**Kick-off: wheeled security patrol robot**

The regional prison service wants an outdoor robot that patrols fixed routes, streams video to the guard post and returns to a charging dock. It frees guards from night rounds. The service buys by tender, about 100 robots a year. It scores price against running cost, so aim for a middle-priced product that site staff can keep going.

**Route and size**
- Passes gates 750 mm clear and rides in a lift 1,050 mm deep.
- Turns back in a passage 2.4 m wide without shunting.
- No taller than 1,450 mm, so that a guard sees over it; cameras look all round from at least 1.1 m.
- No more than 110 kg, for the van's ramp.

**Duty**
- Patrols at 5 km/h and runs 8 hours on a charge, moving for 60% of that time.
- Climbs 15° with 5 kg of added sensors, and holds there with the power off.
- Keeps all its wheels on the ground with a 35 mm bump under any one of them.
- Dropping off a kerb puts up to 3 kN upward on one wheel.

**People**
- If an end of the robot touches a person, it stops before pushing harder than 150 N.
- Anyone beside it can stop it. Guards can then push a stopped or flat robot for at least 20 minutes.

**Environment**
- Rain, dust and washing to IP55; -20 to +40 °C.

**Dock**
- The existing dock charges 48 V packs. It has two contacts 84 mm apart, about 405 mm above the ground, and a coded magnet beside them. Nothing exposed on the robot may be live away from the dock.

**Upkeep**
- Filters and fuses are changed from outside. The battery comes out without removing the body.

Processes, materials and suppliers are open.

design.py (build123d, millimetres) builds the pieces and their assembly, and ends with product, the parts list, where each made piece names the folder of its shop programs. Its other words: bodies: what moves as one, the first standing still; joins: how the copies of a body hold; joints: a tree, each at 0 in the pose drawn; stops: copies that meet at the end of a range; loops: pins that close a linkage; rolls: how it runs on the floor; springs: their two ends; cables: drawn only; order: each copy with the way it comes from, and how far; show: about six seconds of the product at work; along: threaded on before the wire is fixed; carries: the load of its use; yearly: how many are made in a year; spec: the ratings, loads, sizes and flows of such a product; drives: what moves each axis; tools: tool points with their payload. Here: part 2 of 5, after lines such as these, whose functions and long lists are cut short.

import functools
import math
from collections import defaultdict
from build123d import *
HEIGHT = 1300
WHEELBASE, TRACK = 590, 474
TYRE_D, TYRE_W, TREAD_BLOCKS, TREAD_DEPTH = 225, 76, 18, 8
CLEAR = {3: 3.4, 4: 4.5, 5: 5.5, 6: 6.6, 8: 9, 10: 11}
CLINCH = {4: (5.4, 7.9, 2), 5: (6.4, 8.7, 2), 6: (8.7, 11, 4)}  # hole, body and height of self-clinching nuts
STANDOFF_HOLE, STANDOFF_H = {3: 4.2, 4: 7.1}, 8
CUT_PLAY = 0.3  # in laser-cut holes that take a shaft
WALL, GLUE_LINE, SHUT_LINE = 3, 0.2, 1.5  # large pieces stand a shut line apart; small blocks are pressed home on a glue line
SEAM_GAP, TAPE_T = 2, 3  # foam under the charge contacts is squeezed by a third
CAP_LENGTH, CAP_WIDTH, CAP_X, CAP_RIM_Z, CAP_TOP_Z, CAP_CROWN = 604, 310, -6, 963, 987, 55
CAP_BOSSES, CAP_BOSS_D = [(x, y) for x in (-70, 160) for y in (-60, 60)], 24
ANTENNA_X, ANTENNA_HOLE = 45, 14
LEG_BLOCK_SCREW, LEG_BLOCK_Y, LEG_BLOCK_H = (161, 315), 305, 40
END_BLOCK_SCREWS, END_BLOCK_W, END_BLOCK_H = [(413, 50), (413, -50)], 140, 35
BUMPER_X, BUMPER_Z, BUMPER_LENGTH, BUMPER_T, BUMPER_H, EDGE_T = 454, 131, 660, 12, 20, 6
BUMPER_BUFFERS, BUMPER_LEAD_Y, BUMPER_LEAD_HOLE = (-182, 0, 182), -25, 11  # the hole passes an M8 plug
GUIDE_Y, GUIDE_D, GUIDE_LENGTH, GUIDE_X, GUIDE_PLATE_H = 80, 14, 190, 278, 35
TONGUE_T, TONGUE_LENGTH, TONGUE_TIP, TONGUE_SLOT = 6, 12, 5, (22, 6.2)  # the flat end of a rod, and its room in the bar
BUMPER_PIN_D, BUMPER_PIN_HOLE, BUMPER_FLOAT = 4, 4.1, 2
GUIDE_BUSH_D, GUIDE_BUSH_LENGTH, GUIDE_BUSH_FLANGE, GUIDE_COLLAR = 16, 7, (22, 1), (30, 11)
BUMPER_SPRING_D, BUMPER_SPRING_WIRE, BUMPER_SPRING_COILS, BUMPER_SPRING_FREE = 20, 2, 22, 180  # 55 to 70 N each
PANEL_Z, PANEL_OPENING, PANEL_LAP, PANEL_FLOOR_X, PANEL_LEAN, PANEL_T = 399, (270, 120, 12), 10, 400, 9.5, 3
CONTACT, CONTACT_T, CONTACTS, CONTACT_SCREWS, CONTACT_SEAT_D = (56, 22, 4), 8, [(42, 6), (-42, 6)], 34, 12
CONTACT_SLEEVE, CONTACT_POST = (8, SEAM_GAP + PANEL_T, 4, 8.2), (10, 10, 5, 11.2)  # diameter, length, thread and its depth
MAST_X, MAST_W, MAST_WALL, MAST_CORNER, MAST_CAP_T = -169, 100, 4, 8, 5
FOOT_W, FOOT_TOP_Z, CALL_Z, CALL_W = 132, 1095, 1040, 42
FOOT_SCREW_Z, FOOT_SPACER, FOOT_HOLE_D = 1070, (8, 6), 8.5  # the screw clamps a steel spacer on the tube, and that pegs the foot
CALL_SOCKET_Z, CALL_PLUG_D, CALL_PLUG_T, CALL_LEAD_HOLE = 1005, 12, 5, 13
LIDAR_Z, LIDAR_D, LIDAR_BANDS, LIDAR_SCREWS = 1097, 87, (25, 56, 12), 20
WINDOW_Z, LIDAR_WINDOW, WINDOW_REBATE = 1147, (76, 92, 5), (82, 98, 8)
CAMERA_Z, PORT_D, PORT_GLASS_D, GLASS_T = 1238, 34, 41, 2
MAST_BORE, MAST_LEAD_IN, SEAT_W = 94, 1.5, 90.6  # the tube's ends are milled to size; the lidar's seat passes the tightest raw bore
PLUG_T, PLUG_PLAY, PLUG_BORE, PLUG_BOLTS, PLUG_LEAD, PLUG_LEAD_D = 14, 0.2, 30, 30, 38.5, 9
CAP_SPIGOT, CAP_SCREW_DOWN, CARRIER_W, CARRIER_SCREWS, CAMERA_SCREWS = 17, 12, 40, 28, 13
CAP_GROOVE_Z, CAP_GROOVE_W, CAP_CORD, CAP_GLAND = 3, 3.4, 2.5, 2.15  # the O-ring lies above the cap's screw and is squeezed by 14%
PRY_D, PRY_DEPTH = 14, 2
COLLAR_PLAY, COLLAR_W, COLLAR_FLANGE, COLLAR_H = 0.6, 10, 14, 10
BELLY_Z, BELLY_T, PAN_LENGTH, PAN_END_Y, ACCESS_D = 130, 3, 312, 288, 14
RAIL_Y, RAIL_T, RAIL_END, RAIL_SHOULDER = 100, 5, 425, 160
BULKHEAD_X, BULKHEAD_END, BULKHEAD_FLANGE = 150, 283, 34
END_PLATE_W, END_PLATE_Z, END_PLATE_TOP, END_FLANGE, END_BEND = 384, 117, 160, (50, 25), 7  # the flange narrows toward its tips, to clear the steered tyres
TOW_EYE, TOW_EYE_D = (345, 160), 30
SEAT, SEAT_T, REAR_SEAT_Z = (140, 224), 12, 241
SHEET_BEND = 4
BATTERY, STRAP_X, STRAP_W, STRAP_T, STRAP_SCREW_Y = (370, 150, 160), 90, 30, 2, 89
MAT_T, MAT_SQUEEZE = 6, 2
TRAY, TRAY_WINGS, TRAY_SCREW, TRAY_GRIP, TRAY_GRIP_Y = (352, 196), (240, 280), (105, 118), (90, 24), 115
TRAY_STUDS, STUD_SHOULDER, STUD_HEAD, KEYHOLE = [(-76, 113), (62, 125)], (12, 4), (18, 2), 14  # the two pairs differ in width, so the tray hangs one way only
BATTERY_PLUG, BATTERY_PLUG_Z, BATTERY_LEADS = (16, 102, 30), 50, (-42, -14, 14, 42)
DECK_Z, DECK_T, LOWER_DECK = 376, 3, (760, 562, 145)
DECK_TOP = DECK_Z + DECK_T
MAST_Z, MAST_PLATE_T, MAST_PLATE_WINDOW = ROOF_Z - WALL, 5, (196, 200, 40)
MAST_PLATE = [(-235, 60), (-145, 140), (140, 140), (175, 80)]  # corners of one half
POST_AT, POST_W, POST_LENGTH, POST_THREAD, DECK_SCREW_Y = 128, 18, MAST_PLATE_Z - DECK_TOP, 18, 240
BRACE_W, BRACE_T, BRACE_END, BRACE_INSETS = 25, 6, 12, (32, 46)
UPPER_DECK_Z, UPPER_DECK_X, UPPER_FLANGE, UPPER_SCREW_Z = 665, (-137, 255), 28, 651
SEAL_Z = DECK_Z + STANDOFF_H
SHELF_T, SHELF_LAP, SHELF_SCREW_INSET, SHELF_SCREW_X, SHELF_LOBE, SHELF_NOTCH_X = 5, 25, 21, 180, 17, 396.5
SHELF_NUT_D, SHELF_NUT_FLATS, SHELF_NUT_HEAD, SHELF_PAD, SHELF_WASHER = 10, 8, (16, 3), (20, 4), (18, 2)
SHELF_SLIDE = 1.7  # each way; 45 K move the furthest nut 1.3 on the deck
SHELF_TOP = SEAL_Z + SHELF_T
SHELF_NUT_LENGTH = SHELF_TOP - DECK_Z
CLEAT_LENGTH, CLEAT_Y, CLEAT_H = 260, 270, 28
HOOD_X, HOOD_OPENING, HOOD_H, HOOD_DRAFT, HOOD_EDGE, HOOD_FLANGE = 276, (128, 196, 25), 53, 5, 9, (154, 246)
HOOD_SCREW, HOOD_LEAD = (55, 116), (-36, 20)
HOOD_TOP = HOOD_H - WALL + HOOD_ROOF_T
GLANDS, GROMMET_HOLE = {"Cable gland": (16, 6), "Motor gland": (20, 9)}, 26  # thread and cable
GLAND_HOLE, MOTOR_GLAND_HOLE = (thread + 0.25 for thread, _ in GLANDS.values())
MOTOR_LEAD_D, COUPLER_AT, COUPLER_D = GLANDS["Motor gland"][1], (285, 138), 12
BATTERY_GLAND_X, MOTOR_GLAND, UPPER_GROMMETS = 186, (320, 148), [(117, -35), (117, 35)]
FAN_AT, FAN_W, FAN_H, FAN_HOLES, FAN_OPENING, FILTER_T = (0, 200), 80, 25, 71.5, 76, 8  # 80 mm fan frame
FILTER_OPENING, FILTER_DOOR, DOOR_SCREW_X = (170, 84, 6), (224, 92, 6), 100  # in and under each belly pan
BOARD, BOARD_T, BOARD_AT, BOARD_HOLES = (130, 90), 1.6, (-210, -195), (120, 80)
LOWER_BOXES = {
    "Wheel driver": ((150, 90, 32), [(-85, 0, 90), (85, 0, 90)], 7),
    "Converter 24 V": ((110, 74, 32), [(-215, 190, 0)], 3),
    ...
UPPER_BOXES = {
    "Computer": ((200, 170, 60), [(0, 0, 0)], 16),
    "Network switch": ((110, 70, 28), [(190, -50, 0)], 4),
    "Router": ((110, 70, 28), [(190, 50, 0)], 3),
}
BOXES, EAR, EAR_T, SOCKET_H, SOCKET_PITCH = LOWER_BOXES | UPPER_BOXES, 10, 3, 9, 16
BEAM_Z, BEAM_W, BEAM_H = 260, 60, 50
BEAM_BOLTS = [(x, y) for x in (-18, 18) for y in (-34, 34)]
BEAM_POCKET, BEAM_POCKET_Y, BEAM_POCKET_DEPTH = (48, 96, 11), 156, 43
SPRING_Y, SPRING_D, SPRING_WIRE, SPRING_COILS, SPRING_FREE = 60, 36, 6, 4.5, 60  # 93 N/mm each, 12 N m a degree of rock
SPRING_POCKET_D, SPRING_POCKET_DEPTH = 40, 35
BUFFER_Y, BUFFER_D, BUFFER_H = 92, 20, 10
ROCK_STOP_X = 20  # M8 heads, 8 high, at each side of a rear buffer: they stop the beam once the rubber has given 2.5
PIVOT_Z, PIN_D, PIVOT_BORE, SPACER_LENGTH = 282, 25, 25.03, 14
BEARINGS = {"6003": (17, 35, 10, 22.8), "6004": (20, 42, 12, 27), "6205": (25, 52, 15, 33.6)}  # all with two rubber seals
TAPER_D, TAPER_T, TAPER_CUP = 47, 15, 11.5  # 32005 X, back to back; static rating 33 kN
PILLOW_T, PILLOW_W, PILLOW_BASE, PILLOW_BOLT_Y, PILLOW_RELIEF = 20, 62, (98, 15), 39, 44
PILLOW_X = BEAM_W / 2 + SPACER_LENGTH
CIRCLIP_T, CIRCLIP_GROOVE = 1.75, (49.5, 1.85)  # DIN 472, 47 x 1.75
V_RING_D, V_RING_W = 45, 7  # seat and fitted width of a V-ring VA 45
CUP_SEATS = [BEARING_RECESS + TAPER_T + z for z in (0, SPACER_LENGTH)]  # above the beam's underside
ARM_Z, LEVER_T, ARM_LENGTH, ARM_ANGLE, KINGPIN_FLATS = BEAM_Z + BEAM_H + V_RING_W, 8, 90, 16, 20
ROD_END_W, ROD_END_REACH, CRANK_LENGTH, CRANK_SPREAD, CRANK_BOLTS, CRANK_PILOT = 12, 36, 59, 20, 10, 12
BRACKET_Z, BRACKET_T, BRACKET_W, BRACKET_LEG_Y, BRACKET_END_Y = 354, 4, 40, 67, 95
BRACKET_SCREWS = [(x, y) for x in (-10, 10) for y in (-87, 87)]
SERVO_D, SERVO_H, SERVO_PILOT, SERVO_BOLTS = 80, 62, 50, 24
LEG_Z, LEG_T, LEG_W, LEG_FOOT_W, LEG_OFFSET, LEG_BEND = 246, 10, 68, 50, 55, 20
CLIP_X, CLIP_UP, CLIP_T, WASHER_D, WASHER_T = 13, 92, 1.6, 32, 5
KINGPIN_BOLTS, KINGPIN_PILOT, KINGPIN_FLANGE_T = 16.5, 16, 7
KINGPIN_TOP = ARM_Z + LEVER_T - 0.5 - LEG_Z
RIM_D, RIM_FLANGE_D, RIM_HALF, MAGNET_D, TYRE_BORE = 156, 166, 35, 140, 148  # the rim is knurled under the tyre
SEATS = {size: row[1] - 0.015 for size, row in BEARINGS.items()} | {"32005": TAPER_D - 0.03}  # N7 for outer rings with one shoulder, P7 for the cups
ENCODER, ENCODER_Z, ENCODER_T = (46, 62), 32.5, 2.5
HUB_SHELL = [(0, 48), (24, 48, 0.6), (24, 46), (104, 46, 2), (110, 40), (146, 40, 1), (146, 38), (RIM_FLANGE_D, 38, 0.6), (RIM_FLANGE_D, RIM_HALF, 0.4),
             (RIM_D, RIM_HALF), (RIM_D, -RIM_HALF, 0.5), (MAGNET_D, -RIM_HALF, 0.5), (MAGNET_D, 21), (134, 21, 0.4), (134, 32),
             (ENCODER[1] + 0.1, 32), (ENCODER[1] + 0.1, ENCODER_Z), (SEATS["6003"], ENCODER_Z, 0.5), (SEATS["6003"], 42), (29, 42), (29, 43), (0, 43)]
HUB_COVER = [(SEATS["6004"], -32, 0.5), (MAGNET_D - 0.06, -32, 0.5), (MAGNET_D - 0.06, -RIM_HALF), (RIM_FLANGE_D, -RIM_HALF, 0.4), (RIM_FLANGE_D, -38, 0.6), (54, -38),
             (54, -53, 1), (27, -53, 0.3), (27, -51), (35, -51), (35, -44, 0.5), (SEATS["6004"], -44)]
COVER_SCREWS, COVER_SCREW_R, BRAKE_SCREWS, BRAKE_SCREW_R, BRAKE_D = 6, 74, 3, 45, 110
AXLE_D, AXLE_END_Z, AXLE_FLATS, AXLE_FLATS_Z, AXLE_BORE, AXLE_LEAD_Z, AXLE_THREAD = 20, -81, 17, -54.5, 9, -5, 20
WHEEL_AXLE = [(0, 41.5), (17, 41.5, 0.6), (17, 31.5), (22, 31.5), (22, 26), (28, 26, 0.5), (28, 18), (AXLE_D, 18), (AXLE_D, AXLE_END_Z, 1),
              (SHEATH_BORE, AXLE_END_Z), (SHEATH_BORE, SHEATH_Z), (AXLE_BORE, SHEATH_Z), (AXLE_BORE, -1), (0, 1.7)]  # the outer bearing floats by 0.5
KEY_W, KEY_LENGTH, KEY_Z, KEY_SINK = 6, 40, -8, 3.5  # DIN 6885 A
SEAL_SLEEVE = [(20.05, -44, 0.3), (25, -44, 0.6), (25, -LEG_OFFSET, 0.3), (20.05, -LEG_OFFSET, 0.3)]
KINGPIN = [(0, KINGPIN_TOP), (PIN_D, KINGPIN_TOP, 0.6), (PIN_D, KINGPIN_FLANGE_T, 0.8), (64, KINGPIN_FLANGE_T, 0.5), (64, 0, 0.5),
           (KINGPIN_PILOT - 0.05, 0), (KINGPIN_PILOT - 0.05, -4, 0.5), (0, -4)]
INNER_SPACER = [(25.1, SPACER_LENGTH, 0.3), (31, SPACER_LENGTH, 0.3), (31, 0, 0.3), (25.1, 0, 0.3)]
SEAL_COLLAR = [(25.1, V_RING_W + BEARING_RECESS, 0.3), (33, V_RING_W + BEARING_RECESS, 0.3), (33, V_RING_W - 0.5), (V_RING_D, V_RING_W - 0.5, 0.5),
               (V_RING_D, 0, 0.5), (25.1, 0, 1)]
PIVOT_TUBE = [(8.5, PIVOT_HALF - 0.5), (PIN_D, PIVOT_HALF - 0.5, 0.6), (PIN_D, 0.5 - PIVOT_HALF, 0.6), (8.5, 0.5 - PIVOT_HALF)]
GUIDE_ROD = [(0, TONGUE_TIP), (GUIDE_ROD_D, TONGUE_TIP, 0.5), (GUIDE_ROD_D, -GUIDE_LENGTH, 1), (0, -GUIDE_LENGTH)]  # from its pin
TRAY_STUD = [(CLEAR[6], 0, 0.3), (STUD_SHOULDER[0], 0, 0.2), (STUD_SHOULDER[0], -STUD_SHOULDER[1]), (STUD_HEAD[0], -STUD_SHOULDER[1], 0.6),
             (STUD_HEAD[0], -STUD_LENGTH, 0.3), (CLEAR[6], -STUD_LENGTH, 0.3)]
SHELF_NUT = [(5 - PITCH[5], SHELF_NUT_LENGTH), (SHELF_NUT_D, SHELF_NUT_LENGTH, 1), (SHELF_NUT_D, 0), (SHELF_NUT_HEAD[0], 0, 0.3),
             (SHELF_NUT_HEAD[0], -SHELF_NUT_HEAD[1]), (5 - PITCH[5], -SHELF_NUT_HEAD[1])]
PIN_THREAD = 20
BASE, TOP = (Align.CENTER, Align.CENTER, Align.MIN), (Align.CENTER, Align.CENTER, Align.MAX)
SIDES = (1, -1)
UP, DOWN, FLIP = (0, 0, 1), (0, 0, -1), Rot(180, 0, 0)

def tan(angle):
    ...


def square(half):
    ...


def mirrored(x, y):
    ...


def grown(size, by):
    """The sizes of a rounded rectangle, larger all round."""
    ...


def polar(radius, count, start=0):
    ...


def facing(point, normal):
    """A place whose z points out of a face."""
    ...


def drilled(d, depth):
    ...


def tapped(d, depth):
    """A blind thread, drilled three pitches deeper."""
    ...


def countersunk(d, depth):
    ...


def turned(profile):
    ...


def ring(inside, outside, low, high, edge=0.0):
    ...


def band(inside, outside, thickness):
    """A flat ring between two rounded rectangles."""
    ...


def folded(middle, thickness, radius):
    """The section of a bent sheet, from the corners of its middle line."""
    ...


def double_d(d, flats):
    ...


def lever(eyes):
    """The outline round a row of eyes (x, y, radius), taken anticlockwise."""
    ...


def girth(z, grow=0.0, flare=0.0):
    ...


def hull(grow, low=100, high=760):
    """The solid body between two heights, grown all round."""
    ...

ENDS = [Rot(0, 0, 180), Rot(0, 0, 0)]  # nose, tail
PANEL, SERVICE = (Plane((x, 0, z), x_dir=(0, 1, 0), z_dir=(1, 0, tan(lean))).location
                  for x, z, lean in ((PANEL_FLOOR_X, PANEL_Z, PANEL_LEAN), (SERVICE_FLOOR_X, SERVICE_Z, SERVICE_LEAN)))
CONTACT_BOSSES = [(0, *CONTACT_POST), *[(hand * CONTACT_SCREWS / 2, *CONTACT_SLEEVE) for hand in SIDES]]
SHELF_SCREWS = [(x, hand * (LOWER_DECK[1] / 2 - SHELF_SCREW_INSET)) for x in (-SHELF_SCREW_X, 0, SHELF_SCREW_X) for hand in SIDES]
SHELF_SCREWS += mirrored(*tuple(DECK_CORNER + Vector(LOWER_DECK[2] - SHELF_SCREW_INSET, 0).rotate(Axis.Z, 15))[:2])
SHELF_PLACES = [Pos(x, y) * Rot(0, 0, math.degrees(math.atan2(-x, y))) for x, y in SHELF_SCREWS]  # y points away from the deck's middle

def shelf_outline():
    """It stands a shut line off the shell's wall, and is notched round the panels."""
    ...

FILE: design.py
def make_shelf_nut():
    """Its screw clamps a washer on its end and no plastic: the head bears only the seal's push, which holds that washer over the deck's slot. Its flats slide there and can't turn."""
    with BuildPart() as nut:
        add(turned(SHELF_NUT))
        with Locations((0, 0, SHELF_NUT_LENGTH)):
            drilled(5, SHELF_NUT_LENGTH + SHELF_NUT_HEAD[1])
        with Locations(*[(hand * (SHELF_NUT_FLATS / 2 + 2), 0) for hand in SIDES]):
            Box(4, SHELF_NUT_D, SHELF_NUT_LENGTH, align=BASE, mode=Mode.SUBTRACT)
    return nut.part


def make_shelf_bead():
    """It fills the gap all round the shelf, whatever the forming leaves of it."""
    with BuildPart() as bead:
        loft([Pos(0, 0, z) * girth(z, -WALL) for z in (SEAL_Z, SHELF_TOP)])
        extrude(Pos(0, 0, SEAL_Z - 1) * shelf_outline(), amount=SHELF_T + 2, dir=(0, 0, 1), mode=Mode.SUBTRACT)
        with Locations(*[end * PANEL * Pos(0, 0, -PANEL_T) for end in ENDS]):
            Box(PANEL_OPENING[0] + 2 * PANEL_LAP, PANEL_OPENING[1], 30, align=BASE, mode=Mode.SUBTRACT)
    return bead.part


def make_shelf_cleat():
    """An angle that is lapped on the shell's side wall and on the shelf."""
    with BuildPart() as cleat:
        with Locations((0, CLEAT_Y, SHELF_TOP)):
            Box(CLEAT_LENGTH, 40, CLEAT_H, align=(Align.CENTER, Align.MIN, Align.MIN))
        add(hull(-WALL - GLUE_LINE), mode=Mode.INTERSECT)
        add(hull(-2 * WALL - GLUE_LINE, SHELF_TOP + WALL, SHELF_TOP + 2 * CLEAT_H), mode=Mode.SUBTRACT)
    return cleat.part


BAR_PINS = {hand: Plane((0, hand * GUIDE_Y, -BUMPER_T / 2), x_dir=(0, 1, 0), z_dir=(1, 0, 0)).location for hand in SIDES}


def make_bumper_bar():
    """It swivels on the pin of one rod; the other rod's pin floats in a slot."""
    with BuildPart() as bar:
        Box(BUMPER_H, BUMPER_LENGTH, BUMPER_T, align=TOP)
        with BuildSketch():  # under the safety edge
            with Locations((0, GUIDE_Y), (0, -GUIDE_Y)):
                SlotOverall(*TONGUE_SLOT, rotation=90)
        extrude(amount=-BUMPER_T, mode=Mode.SUBTRACT)
        with Locations(BAR_PINS[1]):
            Cylinder(BUMPER_PIN_HOLE / 2, BUMPER_H, mode=Mode.SUBTRACT)
        with BuildSketch(BAR_PINS[-1]):
            SlotCenterToCenter(BUMPER_FLOAT, BUMPER_PIN_HOLE)
        extrude(amount=BUMPER_H / 2, both=True, mode=Mode.SUBTRACT)
        with Locations((0, BUMPER_LEAD_Y)):
            drilled(BUMPER_LEAD_HOLE, BUMPER_T)
    return bar.part


BUMPER_STROKE = BUMPER_X - RAIL_END - RAIL_T - BUFFER_H
BUMPER_SWING = round(math.degrees(math.atan(BUMPER_STROKE / (GUIDE_Y + BUMPER_BUFFERS[-1] + BUFFER_D / 2))), 2)
BUMPER_SPRING_X = GUIDE_X + RAIL_T + GUIDE_BUSH_FLANGE[1]
BUMPER_SPRING_LENGTH = RAIL_END - GUIDE_BUSH_FLANGE[1] - GUIDE_COLLAR[1] - BUMPER_SPRING_X


def make_guide_rod():
    with BuildPart() as rod:
        add(turned(GUIDE_ROD))
        with Locations(*[(hand * (TONGUE_T + GUIDE_D) / 2, 0, TONGUE_TIP) for hand in SIDES]):
            Box(GUIDE_D, GUIDE_D, TONGUE_LENGTH, align=TOP, mode=Mode.SUBTRACT)
        Cylinder(BUMPER_PIN_D / 2, GUIDE_D, rotation=(0, 90, 0), mode=Mode.SUBTRACT)
    return rod.part


def make_bumper_spring():
    return ring(BUMPER_SPRING_D - 2 * BUMPER_SPRING_WIRE, BUMPER_SPRING_D, 0, BUMPER_SPRING_LENGTH)


def make_charge_contact():
    """Its post and two sleeves pass the panel, so that the lead's lug and the fixing screws are all clamped on brass."""
    with BuildPart() as contact:
        with BuildSketch():
            RectangleRounded(*CONTACT)
        extrude(amount=CONTACT_T)
        chamfer(contact.edges().group_by(Axis.Z)[-1], 1)
        for x, d, length, thread, depth in CONTACT_BOSSES:
            with Locations(Pos(x, 0, -length) * FLIP):
                add(turned([(0, 0), (d, 0, 0.4), (d, -length), (0, -length)]))
                tapped(thread, depth)
    return contact.part


def make_contact_gasket():
    with BuildPart() as gasket:
        with BuildSketch():
            RectangleRounded(*CONTACT)
            Circle(CONTACT_POST[0] / 2, mode=Mode.SUBTRACT)
            with GridLocations(CONTACT_SCREWS, 0, 2, 1):
                Circle(CONTACT_SEAT_D / 2, mode=Mode.SUBTRACT)
        extrude(amount=TAPE_T)
    return gasket.part


# ================================================================ mast
MAST_LENGTH = HEIGHT - MAST_CAP_T - MAST_Z
MAST_INSIDE = MAST_W - 2 * MAST_WALL
MAST_SECTION = (MAST_W, MAST_W, MAST_CORNER)
MAST_SOCKET = grown(MAST_SECTION, (MAST_BORE - MAST_W) / 2)
MAST_SOCKET_DEPTHS = (PLUG_T + 1, CAP_SPIGOT + 1)
CAP_GROOVE = grown(MAST_SOCKET, -CAP_GLAND)
MAST_FACES = [Rot(0, 0, turn) for turn in (0, 90, 180, 270)]  # the first looks to the tail
PLUG_SCREW_Z, SEAT_SCREW_Z, CAP_SCREW_Z = PLUG_T / 2, LIDAR_Z - PLUG_T / 2 - MAST_Z, MAST_LENGTH - CAP_SCREW_DOWN
FOOT_TOP_W, FOOT_H, FOOT_PLAY = MAST_W + 3, FOOT_TOP_Z - CAP_TOP_Z, 0.3
FOOT_SLOPE = (FOOT_W - FOOT_TOP_W) / 2 / FOOT_H
CALL = Plane((-FOOT_W / 2 + (CALL_Z - CAP_TOP_Z) * FOOT_SLOPE, 0, CALL_Z - CAP_TOP_Z), x_dir=(0, -1, 0), z_dir=(-1, 0, FOOT_SLOPE)).location


def on_mast(face, z, x=MAST_W / 2):
    return face * Plane((x, 0, z), x_dir=(0, 1, 0), z_dir=(1, 0, 0)).location


def seat_screws(z, x=MAST_W / 2):
    """They draw the lidar's seat against two walls of the mast: one at the tail, and two at the right."""
    return [on_mast(MAST_FACES[0], z, x), *[on_mast(MAST_FACES[1], z, x) * Pos(hand * SEAT_W / 4, 0, 0) for hand in SIDES]]


FOOT_SCREW, FOOT_HOLE = on_mast(MAST_FACES[0], FOOT_SCREW_Z - MAST_Z), on_mast(MAST_FACES[0], FOOT_SCREW_Z - CAP_TOP_Z, MAST_W / 2 + FOOT_SPACER[1])
MAST_SCREWS = [*seat_screws(SEAT_SCREW_Z), *[on_mast(face, PLUG_SCREW_Z) for face in MAST_FACES], on_mast(MAST_FACES[0], CAP_SCREW_Z)]
CALL_SOCKET = on_mast(MAST_FACES[2], CALL_SOCKET_Z - MAST_Z)


def make_mast_tube():
    with BuildPart() as tube:
        with BuildSketch():
            RectangleRounded(*MAST_SECTION)
            RectangleRounded(MAST_INSIDE, MAST_INSIDE, MAST_CORNER - MAST_WALL, mode=Mode.SUBTRACT)
        extrude(amount=MAST_LENGTH)
        for end, depth in zip((Plane.YX, Plane.XY.offset(MAST_LENGTH)), MAST_SOCKET_DEPTHS):
            with BuildSketch(end):
                RectangleRounded(*MAST_SOCKET)
            extrude(amount=-depth, mode=Mode.SUBTRACT)
            with BuildSketch(end.offset(-MAST_LEAD_IN)):
                RectangleRounded(*MAST_SOCKET)
            extrude(amount=MAST_LEAD_IN, taper=-30, mode=Mode.SUBTRACT)
        for size, depth in ((LIDAR_WINDOW, MAST_WALL), (WINDOW_REBATE, GLASS_T)):
            with BuildSketch(*[on_mast(face, WINDOW_Z - MAST_Z) for face in MAST_FACES]):
                RectangleRounded(*size)
            extrude(amount=-depth, mode=Mode.SUBTRACT)
        with Locations(*[on_mast(face, CAMERA_Z - MAST_Z) for face in MAST_FACES]):
            drilled(PORT_D, MAST_WALL)
            drilled(PORT_GLASS_D, GLASS_T)
        with Locations(*MAST_SCREWS):
            countersunk(4, MAST_WALL)
        with Locations(FOOT_SCREW):
            drilled(4, MAST_WALL)
        with Locations(CALL_SOCKET):
            drilled(CALL_PLUG_D, MAST_WALL)
    return tube.part


def plug_outline():
    with BuildSketch() as shape:
        RectangleRounded(*grown(MAST_SOCKET, -PLUG_PLAY / 2))
    return shape.sketch


def seat_outline():
    with BuildSketch() as shape:
        with Locations(((MAST_INSIDE - SEAT_W) / 2,) * 2):
            RectangleRounded(SEAT_W, SEAT_W, MAST_CORNER - MAST_WALL + 1)
    return shape.sketch


PLUG_LEADS, PLUG_HALF = [(PLUG_LEAD, PLUG_LEAD), (-PLUG_LEAD, PLUG_LEAD)], (MAST_BORE - PLUG_PLAY) / 2
PRY_NOTCHES = [(0, hand * (MAST_BORE + PRY_D) / 2) for hand in SIDES]


def make_mast_plug():
    """It bolts the mast to its plate."""
    with BuildPart() as plug:
        extrude(plug_outline(), amount=PLUG_T)
        with Locations((0, 0, PLUG_T)):
            drilled(2 * PLUG_BORE, PLUG_T)
            with Locations(*square(PLUG_BOLTS)):
                drilled(6, PLUG_T)
        with Locations(*[on_mast(face, PLUG_T / 2, PLUG_HALF) for face in MAST_FACES]):
            tapped(4, 10)
    return plug.part


def make_lidar_seat():
    with BuildPart() as seat:
        extrude(seat_outline(), amount=PLUG_T)
        with Locations((0, 0, PLUG_T)):
            drilled(PLUG_BORE, PLUG_T)
            with Locations(*square(LIDAR_SCREWS)):
                drilled(CLEAR[4], PLUG_T)
            with Locations(*PLUG_LEADS):
                drilled(PLUG_LEAD_D, PLUG_T)
        with Locations(*seat_screws(PLUG_T / 2, MAST_INSIDE / 2)):
            tapped(4, 10)
    return seat.part


def make_mast_cap():
    with BuildPart() as cap:
        with BuildSketch():
            RectangleRounded(*MAST_SECTION)
        extrude(amount=MAST_CAP_T)
        chamfer(cap.edges().group_by(Axis.Z)[-1], 1)
        with Locations(*PRY_NOTCHES):
            Cylinder(PRY_D / 2, PRY_DEPTH, align=BASE, mode=Mode.SUBTRACT)
        extrude(plug_outline(), amount=-CAP_SPIGOT)
        with Locations((0, 0, -CAP_GROOVE_Z - CAP_GROOVE_W)):
            add(band(CAP_GROOVE, MAST_SECTION, CAP_GROOVE_W), mode=Mode.SUBTRACT)
        with Locations(on_mast(MAST_FACES[0], -CAP_SCREW_DOWN, PLUG_HALF)):
            tapped(4, 10)
        with Locations(*[facing((hand * CARRIER_SCREWS, hand * CARRIER_SCREWS, -CAP_SPIGOT), (0, 0, -1)) for hand in SIDES]):
            tapped(4, 8)
    return cap.part


def make_mast_collar():
    """Bonded to the roof, it carries the wiper that lies on the mast."""
    bore = grown(MAST_SECTION, COLLAR_PLAY)
    with BuildPart() as collar:
        add(band(bore, grown(MAST_SECTION, COLLAR_W), COLLAR_H))
        add(band(bore, grown(MAST_SECTION, COLLAR_FLANGE), WALL))
        chamfer(collar.faces().sort_by(Axis.Z)[0].inner_wires()[0].edges(), 1)
    return collar.part


def foot_block(inset, low=0):
    with BuildPart() as block:
        for z in (low, FOOT_H + WALL + 1 - inset):
            with BuildSketch(Plane.XY.offset(z)):
                width = FOOT_W - 2 * (z * FOOT_SLOPE + inset)
                RectangleRounded(width, width, MAST_CORNER + 1 - inset)
        loft()
    return block.part


def foot_opening():
    with BuildSketch() as opening:
        RectangleRounded(*grown(MAST_SECTION, FOOT_PLAY))
    return opening.sketch


def make_mast_foot():
    with BuildPart() as foot:
        add(foot_block(0))
        add(foot_block(WALL), mode=Mode.SUBTRACT)
        split(bisect_by=Plane.XY.offset(FOOT_H), keep=Keep.BOTTOM)
        extrude(foot_opening(), amount=FOOT_H, mode=Mode.SUBTRACT)
        with Locations(FOOT_HOLE):
            drilled(FOOT_HOLE_D, FOOT_SPACER[1])
        with Locations(CALL):
            drilled(CALL_LEAD_HOLE, 5)
    return foot.part


CARRIER_Z = HEIGHT - MAST_CAP_T - CAP_SPIGOT


def make_camera_carrier():  # hangs under the mast's cap
    with BuildPart() as carrier:
        with BuildSketch():
            RectangleRounded(72, 72, 8)
        extrude(amount=-4)
        Box(CARRIER_W, CARRIER_W, CARRIER_Z - CAMERA_Z + 20, align=TOP)
        drilled(24, 80)
        with Locations(*[(hand * CARRIER_SCREWS, hand * CARRIER_SCREWS) for hand in SIDES]):
            drilled(CLEAR[4], 4)
        with Locations(*[on_mast(face, CAMERA_Z - CARRIER_Z, CARRIER_W / 2) for face in MAST_FACES]):
            drilled(10, 12)
            with Locations(*[(hand * CAMERA_SCREWS, hand * CAMERA_SCREWS) for hand in SIDES]):
                drilled(1.7, 5.6)
    return carrier.part


# ================================================================ welded frame and tower
FLOOR_Z = BELLY_Z + BELLY_T
BATTERY_Z = BELLY_Z + MAT_T - MAT_SQUEEZE
BATTERY_TOP = BATTERY_Z + BATTERY[2]
STRAP_SIDE_Y, STRAP_END_Y = BATTERY[1] / 2 + 0.5 + STRAP_T / 2, RAIL_Y - 2
STRAP_SCREWS, POSTS, DECK_SCREWS = mirrored(STRAP_X, STRAP_SCREW_Y), square(POST_AT), mirrored(POST_AT, DECK_SCREW_Y)
PAN_NUTS = [*TRAY_STUDS, *[(hand * x, y) for x, y in (TRAY_SCREW, (DOOR_SCREW_X, FAN_AT[1])) for hand in SIDES]]
BULKHEAD_Y, BULKHEAD_W = (RAIL_Y + RAIL_T + BULKHEAD_END) / 2, BULKHEAD_END - RAIL_Y - RAIL_T
SEAT_TAPS = {8: BEAM_BOLTS + mirrored(ROCK_STOP_X, BUFFER_Y) + [(x * (PILLOW_X + PILLOW_T / 2), y * PILLOW_BOLT_Y) for x in SIDES for y in SIDES],
             6: [(0, hand * y) for hand in SIDES for y in (SPRING_Y, BUFFER_Y)]}


def make_rail():
    """Each end reaches under an end plate's flange, and has an eye for a tow hook or a lifting sling."""
    seat, under = WHEELBASE / 2 - SEAT[0] / 2 - 10, END_PLATE_TOP - RAIL_T
    halves = [[(hand * x, z - FLOOR_Z) for x, z in ((RAIL_END, FLOOR_Z), (RAIL_END, under - END_BEND), (RAIL_END - END_BEND, under), (RAIL_END + RAIL_T - END_FLANGE[0], under),
                                                    ((WHEELBASE + SEAT[0]) / 2 + 5, top), (seat, top), (RAIL_SHOULDER + 20, REAR_SEAT_Z + 38), (RAIL_SHOULDER, DECK_Z))]
              for hand, top in zip(SIDES, (REAR_SEAT_Z - SEAT_T, BEAM_Z - SEAT_T))]
    with BuildPart() as rail:
        with BuildSketch():
            Polygon(*halves[0], *halves[1][::-1], align=None)
            with Locations(*[(hand * x, 48) for hand in SIDES for x in (215, 285)]):
                Circle(26, mode=Mode.SUBTRACT)
            with Locations(*[(hand * TOW_EYE[0], TOW_EYE[1] - FLOOR_Z) for hand in SIDES]):
                Circle(TOW_EYE_D / 2, mode=Mode.SUBTRACT)
            with Locations((-65, 122), (65, 122)):
                RectangleRounded(100, 170, 30, mode=Mode.SUBTRACT)
        extrude(amount=RAIL_T)
    return rail.part


def make_bulkhead():
    top = DECK_Z - FLOOR_Z
    with BuildPart() as wall:
        middle = [(-BELLY_T / 2, 0), (-BELLY_T / 2, top - BELLY_T / 2), (-BULKHEAD_FLANGE, top - BELLY_T / 2)]
        extrude(Plane.XZ * folded(middle, BELLY_T, SHEET_BEND), amount=BULKHEAD_W / 2, both=True)
        for d, y in ((CLEAR[6], POST_AT), (CLINCH[6][0], DECK_SCREW_Y)):
            with Locations(*[(POST_AT - BULKHEAD_X, hand * (y - BULKHEAD_Y), top) for hand in SIDES]):
                drilled(d, BELLY_T)
    return wall.part


def make_belly_pan():
    """One closes each side bay. Its opening takes a slotted door, its ears carry the aprons, and a long key reaches the screws of posts and shelf through its round holes."""
    (x, y), ear = LEG_BLOCK_SCREW, 5.5
    with BuildPart() as pan:
        with BuildSketch():
            with Locations((0, RAIL_Y)):
                RectangleRounded(PAN_LENGTH, PAN_END_Y - RAIL_Y, 3, align=(Align.CENTER, Align.MIN))
            for hand in SIDES:
                with Locations((hand * x, y)):
                    Circle(ear)
                Polygon(*[(hand * u, v) for u, v in ((x + ear, y), (x - ear, y), (x - ear, y - 14), (x - 30, PAN_END_Y - 5), (x - 10, PAN_END_Y - 30), (x + ear, PAN_END_Y - 10))][::hand], align=None)
            with Locations(FAN_AT):
                RectangleRounded(*FILTER_OPENING, mode=Mode.SUBTRACT)
            for d, spots in ((CLINCH[6][0], PAN_NUTS), (ACCESS_D, [(POST_AT, POST_AT), (-POST_AT, POST_AT)]), (SHELF_WASHER[0] + 4, [SHELF_SCREWS[2]]),
                             (CLEAR[5], [(x, y), (-x, y)])):
                with Locations(*spots):
                    Circle(d / 2, mode=Mode.SUBTRACT)
        extrude(amount=BELLY_T / 2, both=True)
    return pan.part


def make_filter_door():
    """One closes each belly pan's opening, and its slots let the air out; the exhaust fan's filter is changed through the right one."""
    with BuildPart() as door:
        with BuildSketch():
            RectangleRounded(*FILTER_DOOR)
            with GridLocations(19, 0, 9, 1):
                SlotOverall(76, 8, rotation=90, mode=Mode.SUBTRACT)
            with Locations((DOOR_SCREW_X, 0), (-DOOR_SCREW_X, 0)):
                Circle(CLEAR[6] / 2, mode=Mode.SUBTRACT)
        extrude(amount=BELLY_T)
    return door.part


def make_battery_tray():
    """With its screws out it hangs on four studs by its keyholes, and drops once it is slid toward the nose; its two turned-up ends stop the pack."""
    stop = BATTERY[0] / 2 + 0.5 + BELLY_T / 2
    with BuildPart() as tray:
        with BuildSketch():
            RectangleRounded(*TRAY, 6)
            RectangleRounded(*TRAY_WINGS, 6)
            for d, spots in ((CLINCH[6][0], STRAP_SCREWS), (CLEAR[6], mirrored(*TRAY_SCREW))):
                with Locations(*spots):
                    Circle(d / 2, mode=Mode.SUBTRACT)
            with Locations((0, TRAY_GRIP_Y), (0, -TRAY_GRIP_Y)):
                SlotOverall(*TRAY_GRIP, mode=Mode.SUBTRACT)
            with Locations(*[(x + KEYHOLE / 2, hand * y) for x, y in TRAY_STUDS for hand in SIDES]):
                SlotCenterToCenter(KEYHOLE, STUD_SHOULDER[0] + 0.6, mode=Mode.SUBTRACT)
                with Locations((KEYHOLE / 2, 0)):
                    Circle(STUD_HEAD[0] / 2 + 1, mode=Mode.SUBTRACT)
        extrude(amount=BELLY_T)
        for hand in SIDES:
            middle = [(hand * (TRAY[0] / 2 - 5), BELLY_T / 2), (hand * stop, BELLY_T / 2), (hand * stop, 35)]
            extrude(Plane.XZ * folded(middle, BELLY_T, SHEET_BEND), amount=BATTERY[1] / 2 - 10, both=True)
    return tray.part


def make_tray_stud():
    """Its screw draws the shoulder onto the pan, outside the clinch nut's hole; that leaves the tray 1 of play under the head."""
    return turned(TRAY_STUD)


def on_end(y, x=RAIL_END + RAIL_T):
    """A place in line with the tail's bumper, with z outward."""
    return Pos(x, y, BUMPER_Z) * Rot(0, 90, 0)


def make_end_plate():
    """An angle across the rails' ends, which takes the bumper's buffers; stands go under it."""
    outer, middle, top = RAIL_END + RAIL_T, RAIL_END + RAIL_T / 2, END_PLATE_TOP - RAIL_T / 2
    deep, shallow = (outer - depth for depth in END_FLANGE)
    with BuildPart() as plate:
        extrude(Plane.XZ * folded([(middle, END_PLATE_Z), (middle, top), (deep, top)], RAIL_T, END_BEND), amount=END_PLATE_W / 2, both=True)
        with BuildSketch(Plane.XY.offset(END_PLATE_TOP)):
            for hand in SIDES:
                Polygon(*[(deep, hand * (RAIL_Y + 15)), (shallow, hand * END_PLATE_W / 2), (deep, hand * END_PLATE_W / 2)][::hand], align=None)
        extrude(amount=-RAIL_T, mode=Mode.SUBTRACT)
        for d, places in ((GUIDE_BUSH_D, (GUIDE_Y, -GUIDE_Y)), (6, BUMPER_BUFFERS), (BUMPER_LEAD_HOLE, [BUMPER_LEAD_Y])):
            with Locations(*[on_end(y) for y in places]):
                drilled(d, RAIL_T)
        with Locations(*[(x, y, END_PLATE_TOP) for x, y in END_BLOCK_SCREWS]):
            drilled(CLEAR[5], RAIL_T)
    return plate.part

def make_guide_plate():
    """It stands between the rails and carries the inner bushes of a bumper's rods."""
    with BuildPart() as plate:
        with BuildSketch(Plane.YZ.offset(GUIDE_X)):
            with Locations((0, END_PLATE_Z + GUIDE_PLATE_H / 2)):
                Rectangle(2 * RAIL_Y, GUIDE_PLATE_H)
                SlotOverall(120, 15, mode=Mode.SUBTRACT)
        extrude(amount=RAIL_T)
        with Locations(*[on_end(hand * GUIDE_Y, GUIDE_X + RAIL_T) for hand in SIDES]):
            drilled(GUIDE_BUSH_D, RAIL_T)
    return plate.part


def make_axle_seat():
    """The front beam is bolted flat on one; the other carries the rear beam's pillow blocks, springs, buffers and stops."""
    with BuildPart() as seat:
        with BuildSketch():
            RectangleRounded(*SEAT, 8)
            SlotOverall(100, 36, mode=Mode.SUBTRACT)
            with Locations(*[(x * 38, y * 72) for x in SIDES for y in SIDES]):
                Circle(15, mode=Mode.SUBTRACT)
        extrude(amount=-SEAT_T)
        for d, spots in SEAT_TAPS.items():
            with Locations(*spots):
                drilled(d, SEAT_T)
    return seat.part


def make_battery_mat():
    with BuildPart() as mat:
        with BuildSketch():
            RectangleRounded(BATTERY[0] - 12, BATTERY[1] - 4, 5)
        extrude(amount=MAT_T)
    return mat.part


def make_battery_strap():
    side, top, low = STRAP_SIDE_Y, BATTERY_TOP - BELLY_Z + STRAP_T / 2, STRAP_T / 2
    with BuildPart() as strap:
        middle = [(-STRAP_END_Y, low), (-side, low), (-side, top), (side, top), (side, low), (STRAP_END_Y, low)]
        extrude(Plane.YZ * folded(middle, STRAP_T, STRAP_T), amount=STRAP_W / 2, both=True)
        with Locations((0, STRAP_SCREW_Y, STRAP_T), (0, -STRAP_SCREW_Y, STRAP_T)):
            drilled(CLEAR[6], STRAP_T)
    return strap.part


def box_holes(name):
    length, width, _ = BOXES[name][0]
    return mirrored((length - EAR) / 2, width / 2 - EAR) if width > 80 else [(end * (length - EAR) / 2, 0) for end in SIDES]


def box_screws(boxes):
    return [tuple(Vector(x, y) + Vector(hole).rotate(Axis.Z, turn))[:2] for name in boxes for x, y, turn in boxes[name][1] for hole in box_holes(name)]


FAN_SCREWS = [(FAN_AT[0] + u, FAN_AT[1] + v) for u, v in square(FAN_HOLES / 2)[::3]]
FILTER_SCREWS = [(FAN_AT[0] + u, FAN_AT[1] + v) for u, v in square(FAN_HOLES / 2)[1:3]]
BOARD_SCREWS = mirrored(BOARD_HOLES[0] / 2, BOARD_HOLES[1] / 2)
BOARD_STANDOFFS = [(BOARD_AT[0] + x, BOARD_AT[1] + y) for x, y in BOARD_SCREWS]
HOOD_STANDOFFS = [(end * HOOD_X + x, y) for end in SIDES for x, y in mirrored(*HOOD_SCREW)]
BATTERY_GLANDS, MOTOR_GLANDS, COUPLERS = [(BATTERY_GLAND_X, y) for y in BATTERY_LEADS], mirrored(*MOTOR_GLAND), mirrored(*COUPLER_AT)


def make_lower_deck():
    """The floor of the dry room. A steering unit lifts out through each large opening; the exhaust fan blows through slots that stop a finger."""
    with BuildPart() as deck:
        with BuildSketch():
            RectangleRounded(*LOWER_DECK)
            with Locations((HOOD_X, 0), (-HOOD_X, 0)):
                RectangleRounded(*HOOD_OPENING, mode=Mode.SUBTRACT)
            with Locations(*SHELF_PLACES):  # these slots all point at the middle, so the plastic body stays centred as it grows
                RectangleRounded(SHELF_NUT_FLATS + 2 * CUT_PLAY, SHELF_NUT_D + 2 * SHELF_SLIDE, 2, mode=Mode.SUBTRACT)
            for x in range(-30, 31, 10):
                with Locations((FAN_AT[0] + x, FAN_AT[1])):
                    SlotOverall(round(math.sqrt(FAN_OPENING**2 - 4 * x**2)) - 2, 7, rotation=90, mode=Mode.SUBTRACT)
            for d, spots in ((CLEAR[6], DECK_SCREWS + POSTS), (CLINCH[4][0], box_screws(LOWER_BOXES) + FAN_SCREWS + FILTER_SCREWS), (STANDOFF_HOLE[3], BOARD_STANDOFFS),
                             (STANDOFF_HOLE[4], HOOD_STANDOFFS), (GLAND_HOLE, BATTERY_GLANDS), (MOTOR_GLAND_HOLE, MOTOR_GLANDS), (COUPLER_D + 0.25, COUPLERS)):
                with Locations(*spots):
                    Circle(d / 2, mode=Mode.SUBTRACT)
        extrude(amount=DECK_T)
    return deck.part


def hood_block(inset, low=0):
    with BuildPart() as block:
        for z in (low, HOOD_H - inset):
            with BuildSketch(Plane.XY.offset(z)):
                RectangleRounded(*grown(HOOD_OPENING, WALL - inset - z * tan(HOOD_DRAFT)))
        loft()
        fillet(block.edges().group_by(Axis.Z)[-1], HOOD_EDGE - inset)
    return block.part


HOOD_LEADS = [(HOOD_LEAD[0], hand * HOOD_LEAD[1]) for hand in SIDES]


def make_servo_hood():
    """It shuts the deck's opening over a steering servo."""
    with BuildPart() as hood:
        Box(*HOOD_FLANGE, WALL, align=BASE)
        add(hood_block(0))
        add(hood_block(WALL), mode=Mode.SUBTRACT)
        split(bisect_by=Plane.XY.offset(HOOD_TOP), keep=Keep.BOTTOM)
        with Locations(*[(x, y, WALL) for x, y in mirrored(*HOOD_SCREW)]):
            drilled(CLEAR[4], WALL)
        with Locations(*[(x, y, HOOD_H) for x, y in HOOD_LEADS]):
            drilled(GLAND_HOLE, WALL)
    return hood.part


def make_upper_deck():
    """A channel that is screwed between the posts."""
    y, (front, back) = POST_AT - (POST_W + DECK_T) / 2, UPPER_DECK_X
    with BuildPart() as deck:
        middle = [(-y, DECK_T - UPPER_FLANGE), (-y, DECK_T / 2), (y, DECK_T / 2), (y, DECK_T - UPPER_FLANGE)]
        extrude(Plane.YZ.offset((front + back) / 2) * folded(middle, DECK_T, SHEET_BEND), amount=(back - front) / 2, both=True)
        for d, spots in ((CLINCH[4][0], box_screws(UPPER_BOXES)), (GROMMET_HOLE, UPPER_GROMMETS)):
            with Locations(*[(u, v, DECK_T) for u, v in spots]):
                drilled(d, DECK_T)
        with Locations(*[facing((u, v, UPPER_SCREW_Z - UPPER_DECK_Z), (0, v, 0)) for u, v in POSTS]):
            drilled(CLEAR[6], POST_W)
    return deck.part


MAST_BOLTS = [(MAST_X + x, y) for x, y in square(PLUG_BOLTS)]


def make_mast_plate():
    with BuildPart() as plate:
        with BuildSketch() as outline:
            Polygon(*MAST_PLATE[::-1], *[(x, -y) for x, y in MAST_PLATE], align=None)
            fillet(outline.vertices(), 15)
            with Locations((ANTENNA_X, 0)):
                RectangleRounded(*MAST_PLATE_WINDOW, mode=Mode.SUBTRACT)
            for d, spots in ((CLEAR[6], MAST_BOLTS), (CLINCH[5][0], CAP_BOSSES), (40, [(MAST_X, 0)])):
                with Locations(*spots):
                    Circle(d / 2, mode=Mode.SUBTRACT)
        extrude(amount=MAST_PLATE_T)
        with Locations(*[(x, y, MAST_PLATE_T) for x, y in POSTS]):
            countersunk(6, MAST_PLATE_T)
    return plate.part


BRACE_RISE = POST_LENGTH - sum(BRACE_INSETS)
BRACE_SPAN = math.hypot(2 * POST_AT, BRACE_RISE)
POST_CROSS_HOLES = [facing((0, POST_W / 2, z), (0, 1, 0)) for z in (BRACE_INSETS[0], BRACE_INSETS[0] + BRACE_RISE, UPPER_SCREW_Z - DECK_TOP)]
POST_CROSS_HOLES += [facing((POST_W / 2, 0, z), (1, 0, 0)) for z in (BRACE_INSETS[1], BRACE_INSETS[1] + BRACE_RISE)]


def make_post():
    with BuildPart() as post:
        Box(POST_W, POST_W, POST_LENGTH, align=BASE)
        with Locations(Pos(0, 0, POST_LENGTH), Rot(180, 0, 0)):
            tapped(6, POST_THREAD)
        with Locations(*POST_CROSS_HOLES):
            drilled(6, POST_W)
    return post.part


def make_brace():
    """Three of them make triangles of the tower's front and sides; the tail stays open to the hatch."""
    with BuildPart() as brace:
        Box(BRACE_SPAN + 2 * BRACE_END, BRACE_W, BRACE_T, align=BASE)
        with Locations(*[(end * BRACE_SPAN / 2, 0, BRACE_T) for end in SIDES]):
            drilled(CLEAR[6], BRACE_T)
    return brace.part


def make_control_board():
    with BuildPart() as board:
        with BuildSketch():
            Rectangle(*BOARD)
            with Locations(*BOARD_SCREWS):
                Circle(1.6, mode=Mode.SUBTRACT)
        extrude(amount=BOARD_T)
    return board.part


# ================================================================ axles and steering
KINGPINS = [(0, hand * TRACK / 2) for hand in SIDES]
CRANK_PINS = {hand: (-CRANK_LENGTH, hand * CRANK_SPREAD) for hand in SIDES}
# Both axles steer against each other, so all four wheels turn about a centre abreast of the robot's middle: cot(outer) - cot(inner) = track / half the wheelbase.
# The arms' toe and the crank's spread hold that within 0.9 degrees, up to the lock of 35.5 inner and 17.7 outer.
ARM_PIN = Vector(-ARM_LENGTH, 0).rotate(Axis.Z, ARM_ANGLE)  # on the +y side
ROD_LENGTH = (Vector(0, TRACK / 2) + ARM_PIN - Vector(CRANK_PINS[1])).length


def make_axle_beam():
    with BuildPart() as beam:
        with BuildSketch():
            SlotOverall(TRACK + BEAM_W, BEAM_W, rotation=90)
        extrude(amount=BEAM_H)
        with BuildSketch():
            with Locations((0, BEAM_POCKET_Y), (0, -BEAM_POCKET_Y)):
                RectangleRounded(*BEAM_POCKET)
        extrude(amount=BEAM_POCKET_DEPTH, mode=Mode.SUBTRACT)
        with Locations(*KINGPINS):
            with Locations(FLIP, Pos(0, 0, BEAM_H)):
                drilled(SEATS["32005"], BEAM_H / 2)
                Cone(SEATS["32005"] / 2, SEATS["32005"] / 2 + 0.6, 0.6, align=TOP, mode=Mode.SUBTRACT)
                with Locations((0, 0, -CUP_SEATS[0])):
                    drilled(*CIRCLIP_GROOVE)
        with Locations((0, SPRING_Y), (0, -SPRING_Y)):
            Cylinder(SPRING_POCKET_D / 2, SPRING_POCKET_DEPTH, align=BASE, mode=Mode.SUBTRACT)
        with Locations(*[(x, y, BEAM_H) for x, y in BEAM_BOLTS]):
            drilled(CLEAR[8], BEAM_H)
        with Locations(*[(x, y, BEAM_H) for x, y in BRACKET_SCREWS]):
            tapped(6, 15)
        with Locations(facing((BEAM_W / 2, 0, PIVOT_Z - BEAM_Z), (1, 0, 0))):
            drilled(PIVOT_BORE, BEAM_W)
    return beam.part


def pillow_outline():
    height = PIVOT_Z - REAR_SEAT_Z
    with BuildSketch() as shape:
        Circle(PILLOW_W / 2)
        Rectangle(PILLOW_W, height, align=(Align.CENTER, Align.MAX))
        with Locations((0, -height)):
            Rectangle(*PILLOW_BASE, align=(Align.CENTER, Align.MIN))
    return shape.sketch


PILLOW_EAR = PILLOW_BASE[1] - (PIVOT_Z - REAR_SEAT_Z)


def make_pillow_block():
    bore, width = SEATS["6205"], BEARINGS["6205"][2]
    with BuildPart() as block:
        extrude(pillow_outline(), amount=-PILLOW_T)
        drilled(bore, width)
        drilled(PILLOW_RELIEF, PILLOW_T)
        Cone(bore / 2, bore / 2 + 0.6, 0.6, align=TOP, mode=Mode.SUBTRACT)
        with Locations(*[facing((hand * PILLOW_BOLT_Y, PILLOW_EAR, -PILLOW_T / 2), (0, 1, 0)) for hand in SIDES]):
            drilled(CLEAR[8], PILLOW_BASE[1])
    return block.part


def make_pivot_tube():
    with BuildPart() as tube:
        add(turned(PIVOT_TUBE))
        with Locations(*[Rot(flip, 0, 0) * Pos(0, 0, PIVOT_TUBE[0][1]) for flip in (0, 180)]):
            drilled(10, PIN_THREAD)
    return tube.part


SPRING_LENGTH = BEAM_Z + SPRING_POCKET_DEPTH - REAR_SEAT_Z


def make_centring_spring():
    return ring(SPRING_D - 2 * SPRING_WIRE, SPRING_D, 0, SPRING_LENGTH)


def make_kingpin():
    with BuildPart() as pin:
        add(turned(KINGPIN))
        with Locations(*[(hand * (KINGPIN_FLATS / 2 + 5), 0, KINGPIN_TOP) for hand in SIDES]):
            Box(10, PIN_D, LEVER_T, align=TOP, mode=Mode.SUBTRACT)
        with Locations((0, 0, KINGPIN_TOP)):
            tapped(10, PIN_THREAD)
        with Locations(*[(x, y, KINGPIN_FLANGE_T) for x, y in square(KINGPIN_BOLTS)]):
            countersunk(6, KINGPIN_FLANGE_T)
    return pin.part


def make_end_washer():
    return ring(CLEAR[10], WASHER_D, 0, WASHER_T)


def make_inner_spacer():
    return turned(INNER_SPACER)


def make_seal_collar():
    return turned(SEAL_COLLAR)


CLIP_SEAT = Plane((CLIP_X, -LEG_OFFSET - LEG_T, TYRE_D / 2 + CLIP_UP - LEG_Z), x_dir=(1, 0, 0), z_dir=(0, -1, 0)).location


def make_leg():
    """It hangs from the kingpin, over the tyre and down its inner side; the axle drops out of its slot with the lead still in it."""
    drop, y = LEG_Z - TYRE_D / 2, -LEG_OFFSET - LEG_T / 2
    with BuildPart() as leg:
        extrude(Plane.YZ * folded([(y, -drop), (y, -LEG_T / 2), (0, -LEG_T / 2)], LEG_T, LEG_BEND), amount=LEG_W / 2, both=True)
        Cylinder(LEG_W / 2, LEG_T, align=TOP)
        foot = Plane((0, -LEG_OFFSET, -drop), x_dir=(1, 0, 0), z_dir=(0, -1, 0))
        with BuildSketch(foot):
            Circle(LEG_FOOT_W / 2)
        extrude(amount=LEG_T)
        with BuildSketch(foot):
            for hand in SIDES:
                Polygon(*[(hand * LEG_FOOT_W / 2, 0), (hand * LEG_W / 2, 0), (hand * LEG_W / 2, CLIP_UP)][::hand], align=None)
            add(double_d(AXLE_D + 0.1, AXLE_FLATS + CUT_PLAY))
            Rectangle(AXLE_FLATS + CUT_PLAY, LEG_W, align=(Align.CENTER, Align.MAX))
        extrude(amount=LEG_T, mode=Mode.SUBTRACT)
        with Locations(CLIP_SEAT):
            drilled(5, LEG_T)
        drilled(KINGPIN_PILOT, LEG_T)
        with Locations(*square(KINGPIN_BOLTS)):
            drilled(6, LEG_T)
    return leg.part


def make_steering_arm():
    with BuildPart() as arm:
        with BuildSketch():
            add(lever([(0, 0, 21), (ARM_PIN.X, ARM_PIN.Y, 12)]))
            add(double_d(PIN_D + CUT_PLAY, KINGPIN_FLATS + CUT_PLAY), mode=Mode.SUBTRACT)
            with Locations(ARM_PIN):
                Circle(4, mode=Mode.SUBTRACT)
        extrude(amount=LEVER_T / 2, both=True)
    return arm.part


def make_crank():
    with BuildPart() as crank:
        with BuildSketch():
            add(lever([(0, 0, 23), (*CRANK_PINS[1], 12), (*CRANK_PINS[-1], 12)]))
            for d, spots in ((CRANK_PILOT, [(0, 0)]), (CLEAR[5], square(CRANK_BOLTS)), (8, CRANK_PINS.values())):
                with Locations(*spots):
                    Circle(d / 2, mode=Mode.SUBTRACT)
        extrude(amount=LEVER_T)
    return crank.part


def make_servo_bracket():
    """A bridge over the crank; its legs are the crank's hard stops, 2 degrees past its range."""
    top, leg, low = BRACKET_Z - BEAM_Z - BEAM_H, BRACKET_LEG_Y + BRACKET_T / 2, BRACKET_T / 2
    with BuildPart() as bracket:
        middle = [(-BRACKET_END_Y, low), (-leg, low), (-leg, top - low), (leg, top - low), (leg, low), (BRACKET_END_Y, low)]
        extrude(Plane.YZ * folded(middle, BRACKET_T, BRACKET_T), amount=BRACKET_W / 2, both=True)
        with Locations((0, 0, top)):
            Cylinder(SERVO_D / 2 + 2, BRACKET_T, align=TOP)
            drilled(SERVO_PILOT + CUT_PLAY, BRACKET_T)
            with Locations(*square(SERVO_BOLTS)):
                drilled(CLEAR[4], BRACKET_T)
        with Locations(*[(x, y, BRACKET_T) for x, y in BRACKET_SCREWS]):
            drilled(CLEAR[6], BRACKET_T)
    return bracket.part


# ================================================================ wheels: z runs outward along the axle
def make_hub_shell():
    with BuildPart() as shell:
        add(turned(HUB_SHELL))
        with Locations(*[facing((x, y, -RIM_HALF), (0, 0, -1)) for x, y in polar(COVER_SCREW_R, COVER_SCREWS)]):
            tapped(4, 9)
    return shell.part


def make_hub_cover():
    with BuildPart() as cover:
        add(turned(HUB_COVER))
        with Locations(*[(x, y, HUB_COVER[0][1]) for x, y in polar(COVER_SCREW_R, COVER_SCREWS) + polar(BRAKE_SCREW_R, BRAKE_SCREWS)]):
            drilled(CLEAR[4], 8)
    return cover.part


KEY_PLANE = Plane((0, AXLE_D / 2 - KEY_SINK, KEY_Z), x_dir=(0, 0, 1), z_dir=(0, 1, 0))


def make_wheel_axle():  # the motor's leads leave through its bore
    with BuildPart() as axle:
        add(turned(WHEEL_AXLE))
        with Locations(*[(hand * (AXLE_FLATS / 2 + 3), 0, AXLE_END_Z) for hand in SIDES]):
            Box(6, AXLE_D, AXLE_FLATS_Z - AXLE_END_Z, align=BASE, mode=Mode.SUBTRACT)
        with BuildSketch(KEY_PLANE):
            SlotOverall(KEY_LENGTH, KEY_W)
        extrude(amount=KEY_W, mode=Mode.SUBTRACT)
        with Locations(facing((0, -AXLE_D / 2, AXLE_LEAD_Z), (0, -1, 0))):
            drilled(AXLE_BORE, AXLE_D / 2)
    return axle.part


def make_seal_sleeve():
    return turned(SEAL_SLEEVE)


# ================================================================ bought parts
def make_tyre():
    """It is stretched onto the rim, between the two flanges."""
    radius, half = TYRE_D / 2, TYRE_W / 2
    with BuildPart() as tyre:
        with BuildSketch(Plane.XZ) as section:
            side = [(TYRE_BORE / 2, RIM_HALF - 3), (RIM_D / 2 + 0.6, RIM_HALF), (RIM_FLANGE_D / 2 + 0.5, RIM_HALF), (RIM_FLANGE_D / 2 + 4, half), (radius, half)]
            Polygon(*[(r, -z) for r, z in side], *side[::-1], align=None)
            fillet(section.vertices().group_by(Axis.X)[-1], 13)
        revolve(axis=Axis.Z)
        for hand in SIDES:
            with PolarLocations(radius, TREAD_BLOCKS, start_angle=hand * 90 / TREAD_BLOCKS):
                with Locations((0, 0, hand * (half / 2 + 4))):
                    Box(2 * TREAD_DEPTH, 13, half, mode=Mode.SUBTRACT)
    return tyre.part


def keyed_bore():
    Cylinder(AXLE_D / 2 + 0.02, 80, mode=Mode.SUBTRACT)
    Box(KEY_W + 0.04, AXLE_D / 2 + 2.8, 80, align=(Align.CENTER, Align.MIN, Align.CENTER), mode=Mode.SUBTRACT)


STATOR_TEETH = 27


def make_stator():
    with BuildPart() as stator:
        with BuildSketch(Plane.XY.offset(-8)):
            Circle(62.5)
            Circle(36, mode=Mode.SUBTRACT)
            with PolarLocations(62, STATOR_TEETH):
                Rectangle(7, 2.5, mode=Mode.SUBTRACT)
        extrude(amount=28)
        with BuildSketch(Plane.XY.offset(2)):
            Circle(36)
            with Locations(*polar(26, 4, 45)):
                Circle(6, mode=Mode.SUBTRACT)
        extrude(amount=8)
        with Locations((0, 0, 18)):
            Cylinder(16, 30, align=TOP)
        keyed_bore()
        with Locations((0, 0, 18)):
            Cone(AXLE_D / 2, AXLE_D / 2 + 0.6, 0.6, align=TOP, mode=Mode.SUBTRACT)
        with Locations(facing((0, -17, AXLE_LEAD_Z), (0, -1, 0))):
            drilled(8, 10)
    return stator.part


def make_winding():
    """The end turns on one face of the stator."""
    with BuildPart() as winding:
        with BuildSketch():
            with PolarLocations(50, STATOR_TEETH, start_angle=180 / STATOR_TEETH):
                SlotOverall(15, 9)
            Circle(44)
            Circle(41.5, mode=Mode.SUBTRACT)
        extrude(amount=5)
    return winding.part


def make_hall_board():
    """It lies on the outer end turns. Three Hall sensors reach down into every third slot, at the air gap, and the encoder's head stands 1 under its ring."""
    with BuildPart() as board:
        add(ring(36, 124, 25, 26.6))
        with Locations((0, 0, 25)):
            with PolarLocations(61, 3, angular_range=9 * 360 / STATOR_TEETH):
                Box(2, 2.4, 15, align=TOP)
        with Locations((sum(ENCODER) / 4, 0, ENCODER_Z - ENCODER_T - 1)):
            Box(6, 8, 3, align=TOP)
    return board.part


def make_encoder_ring():
    return ring(*ENCODER, ENCODER_Z - ENCODER_T, ENCODER_Z)


def make_magnet_ring():
    return ring(126, MAGNET_D - 0.06, -9, 21, 0.5)


def make_brake_magnet():
    with BuildPart() as brake:
        add(turned([(0, -12), (32, -12), (32, -14), (BRAKE_D, -14, 1), (BRAKE_D, -25.5), (26, -25.5), (26, -32), (0, -32)]))
        keyed_bore()
    return brake.part


def make_brake_armature():
    """Drawn released, 0.3 off the magnet; its carrier also shuts the inner bearing into the cover."""
    with BuildPart() as armature:
        add(ring(37, BRAKE_D, -32, -25.8))
        with Locations(*[(x, y, -25.8) for x, y in polar(BRAKE_SCREW_R, BRAKE_SCREWS)]):
            drilled(4, 7)
    return armature.part


def make_key():
    with BuildPart() as key:
        with BuildSketch(KEY_PLANE):
            SlotOverall(KEY_LENGTH, KEY_W)
        extrude(amount=KEY_W)
    return key.part


def make_shaft_seal():
    return turned([(25, -44.2), (27, -44.2), (29, -49), (32, -49), (32, -44.2), (35, -44.2, 0.3), (35, -51, 0.5), (26, -51), (25, -47)])


def make_inner_ring(size):
    bore, _, width, race = BEARINGS[size]
    return turned([(bore, width, 0.5), (race, width), (race, 0), (bore, 0, 0.5)])


def make_outer_ring(size):
    _, outside, width, race = BEARINGS[size]
    return turned([(race + 0.2, width - 0.3), (race + 2, width - 0.3), (race + 2, width), (outside, width, 0.5), (outside, 0, 0.5), (race + 2, 0), (race + 2, 0.3), (race + 0.2, 0.3)])


def make_taper_cone():
    """The inner ring with its rollers and cage, from its back face."""
    return turned([(PIN_D, 0, 0.5), (37, 0), (37, 1), (42, 1), (43.3, TAPER_T - TAPER_CUP), (38.1, TAPER_T - 1.5), (31.5, TAPER_T - 1.5), (31.5, TAPER_T), (PIN_D, TAPER_T, 0.5)])


def make_taper_cup():
    return turned([(43.5, TAPER_T - TAPER_CUP), (TAPER_D, TAPER_T - TAPER_CUP, 0.3), (TAPER_D, TAPER_T, 0.5), (37.5, TAPER_T)])


def make_v_ring():
    """It is stretched onto its collar, and its lip is drawn 0.3 into the beam's face."""
    bore = V_RING_D - 1.5
    return turned([(bore, 0), (54, 0), (55, 3.5), (48, 4), (56, V_RING_W - 0.6), (55, V_RING_W + 0.3), (bore, 4.8)])


def make_circlip():
    with BuildPart() as clip:
        add(ring(41, CIRCLIP_GROOVE[0] - 0.1, -CIRCLIP_T, 0))
        with Locations((23, 0, 0)):
            Box(12, 10, 4, mode=Mode.SUBTRACT)
    return clip.part
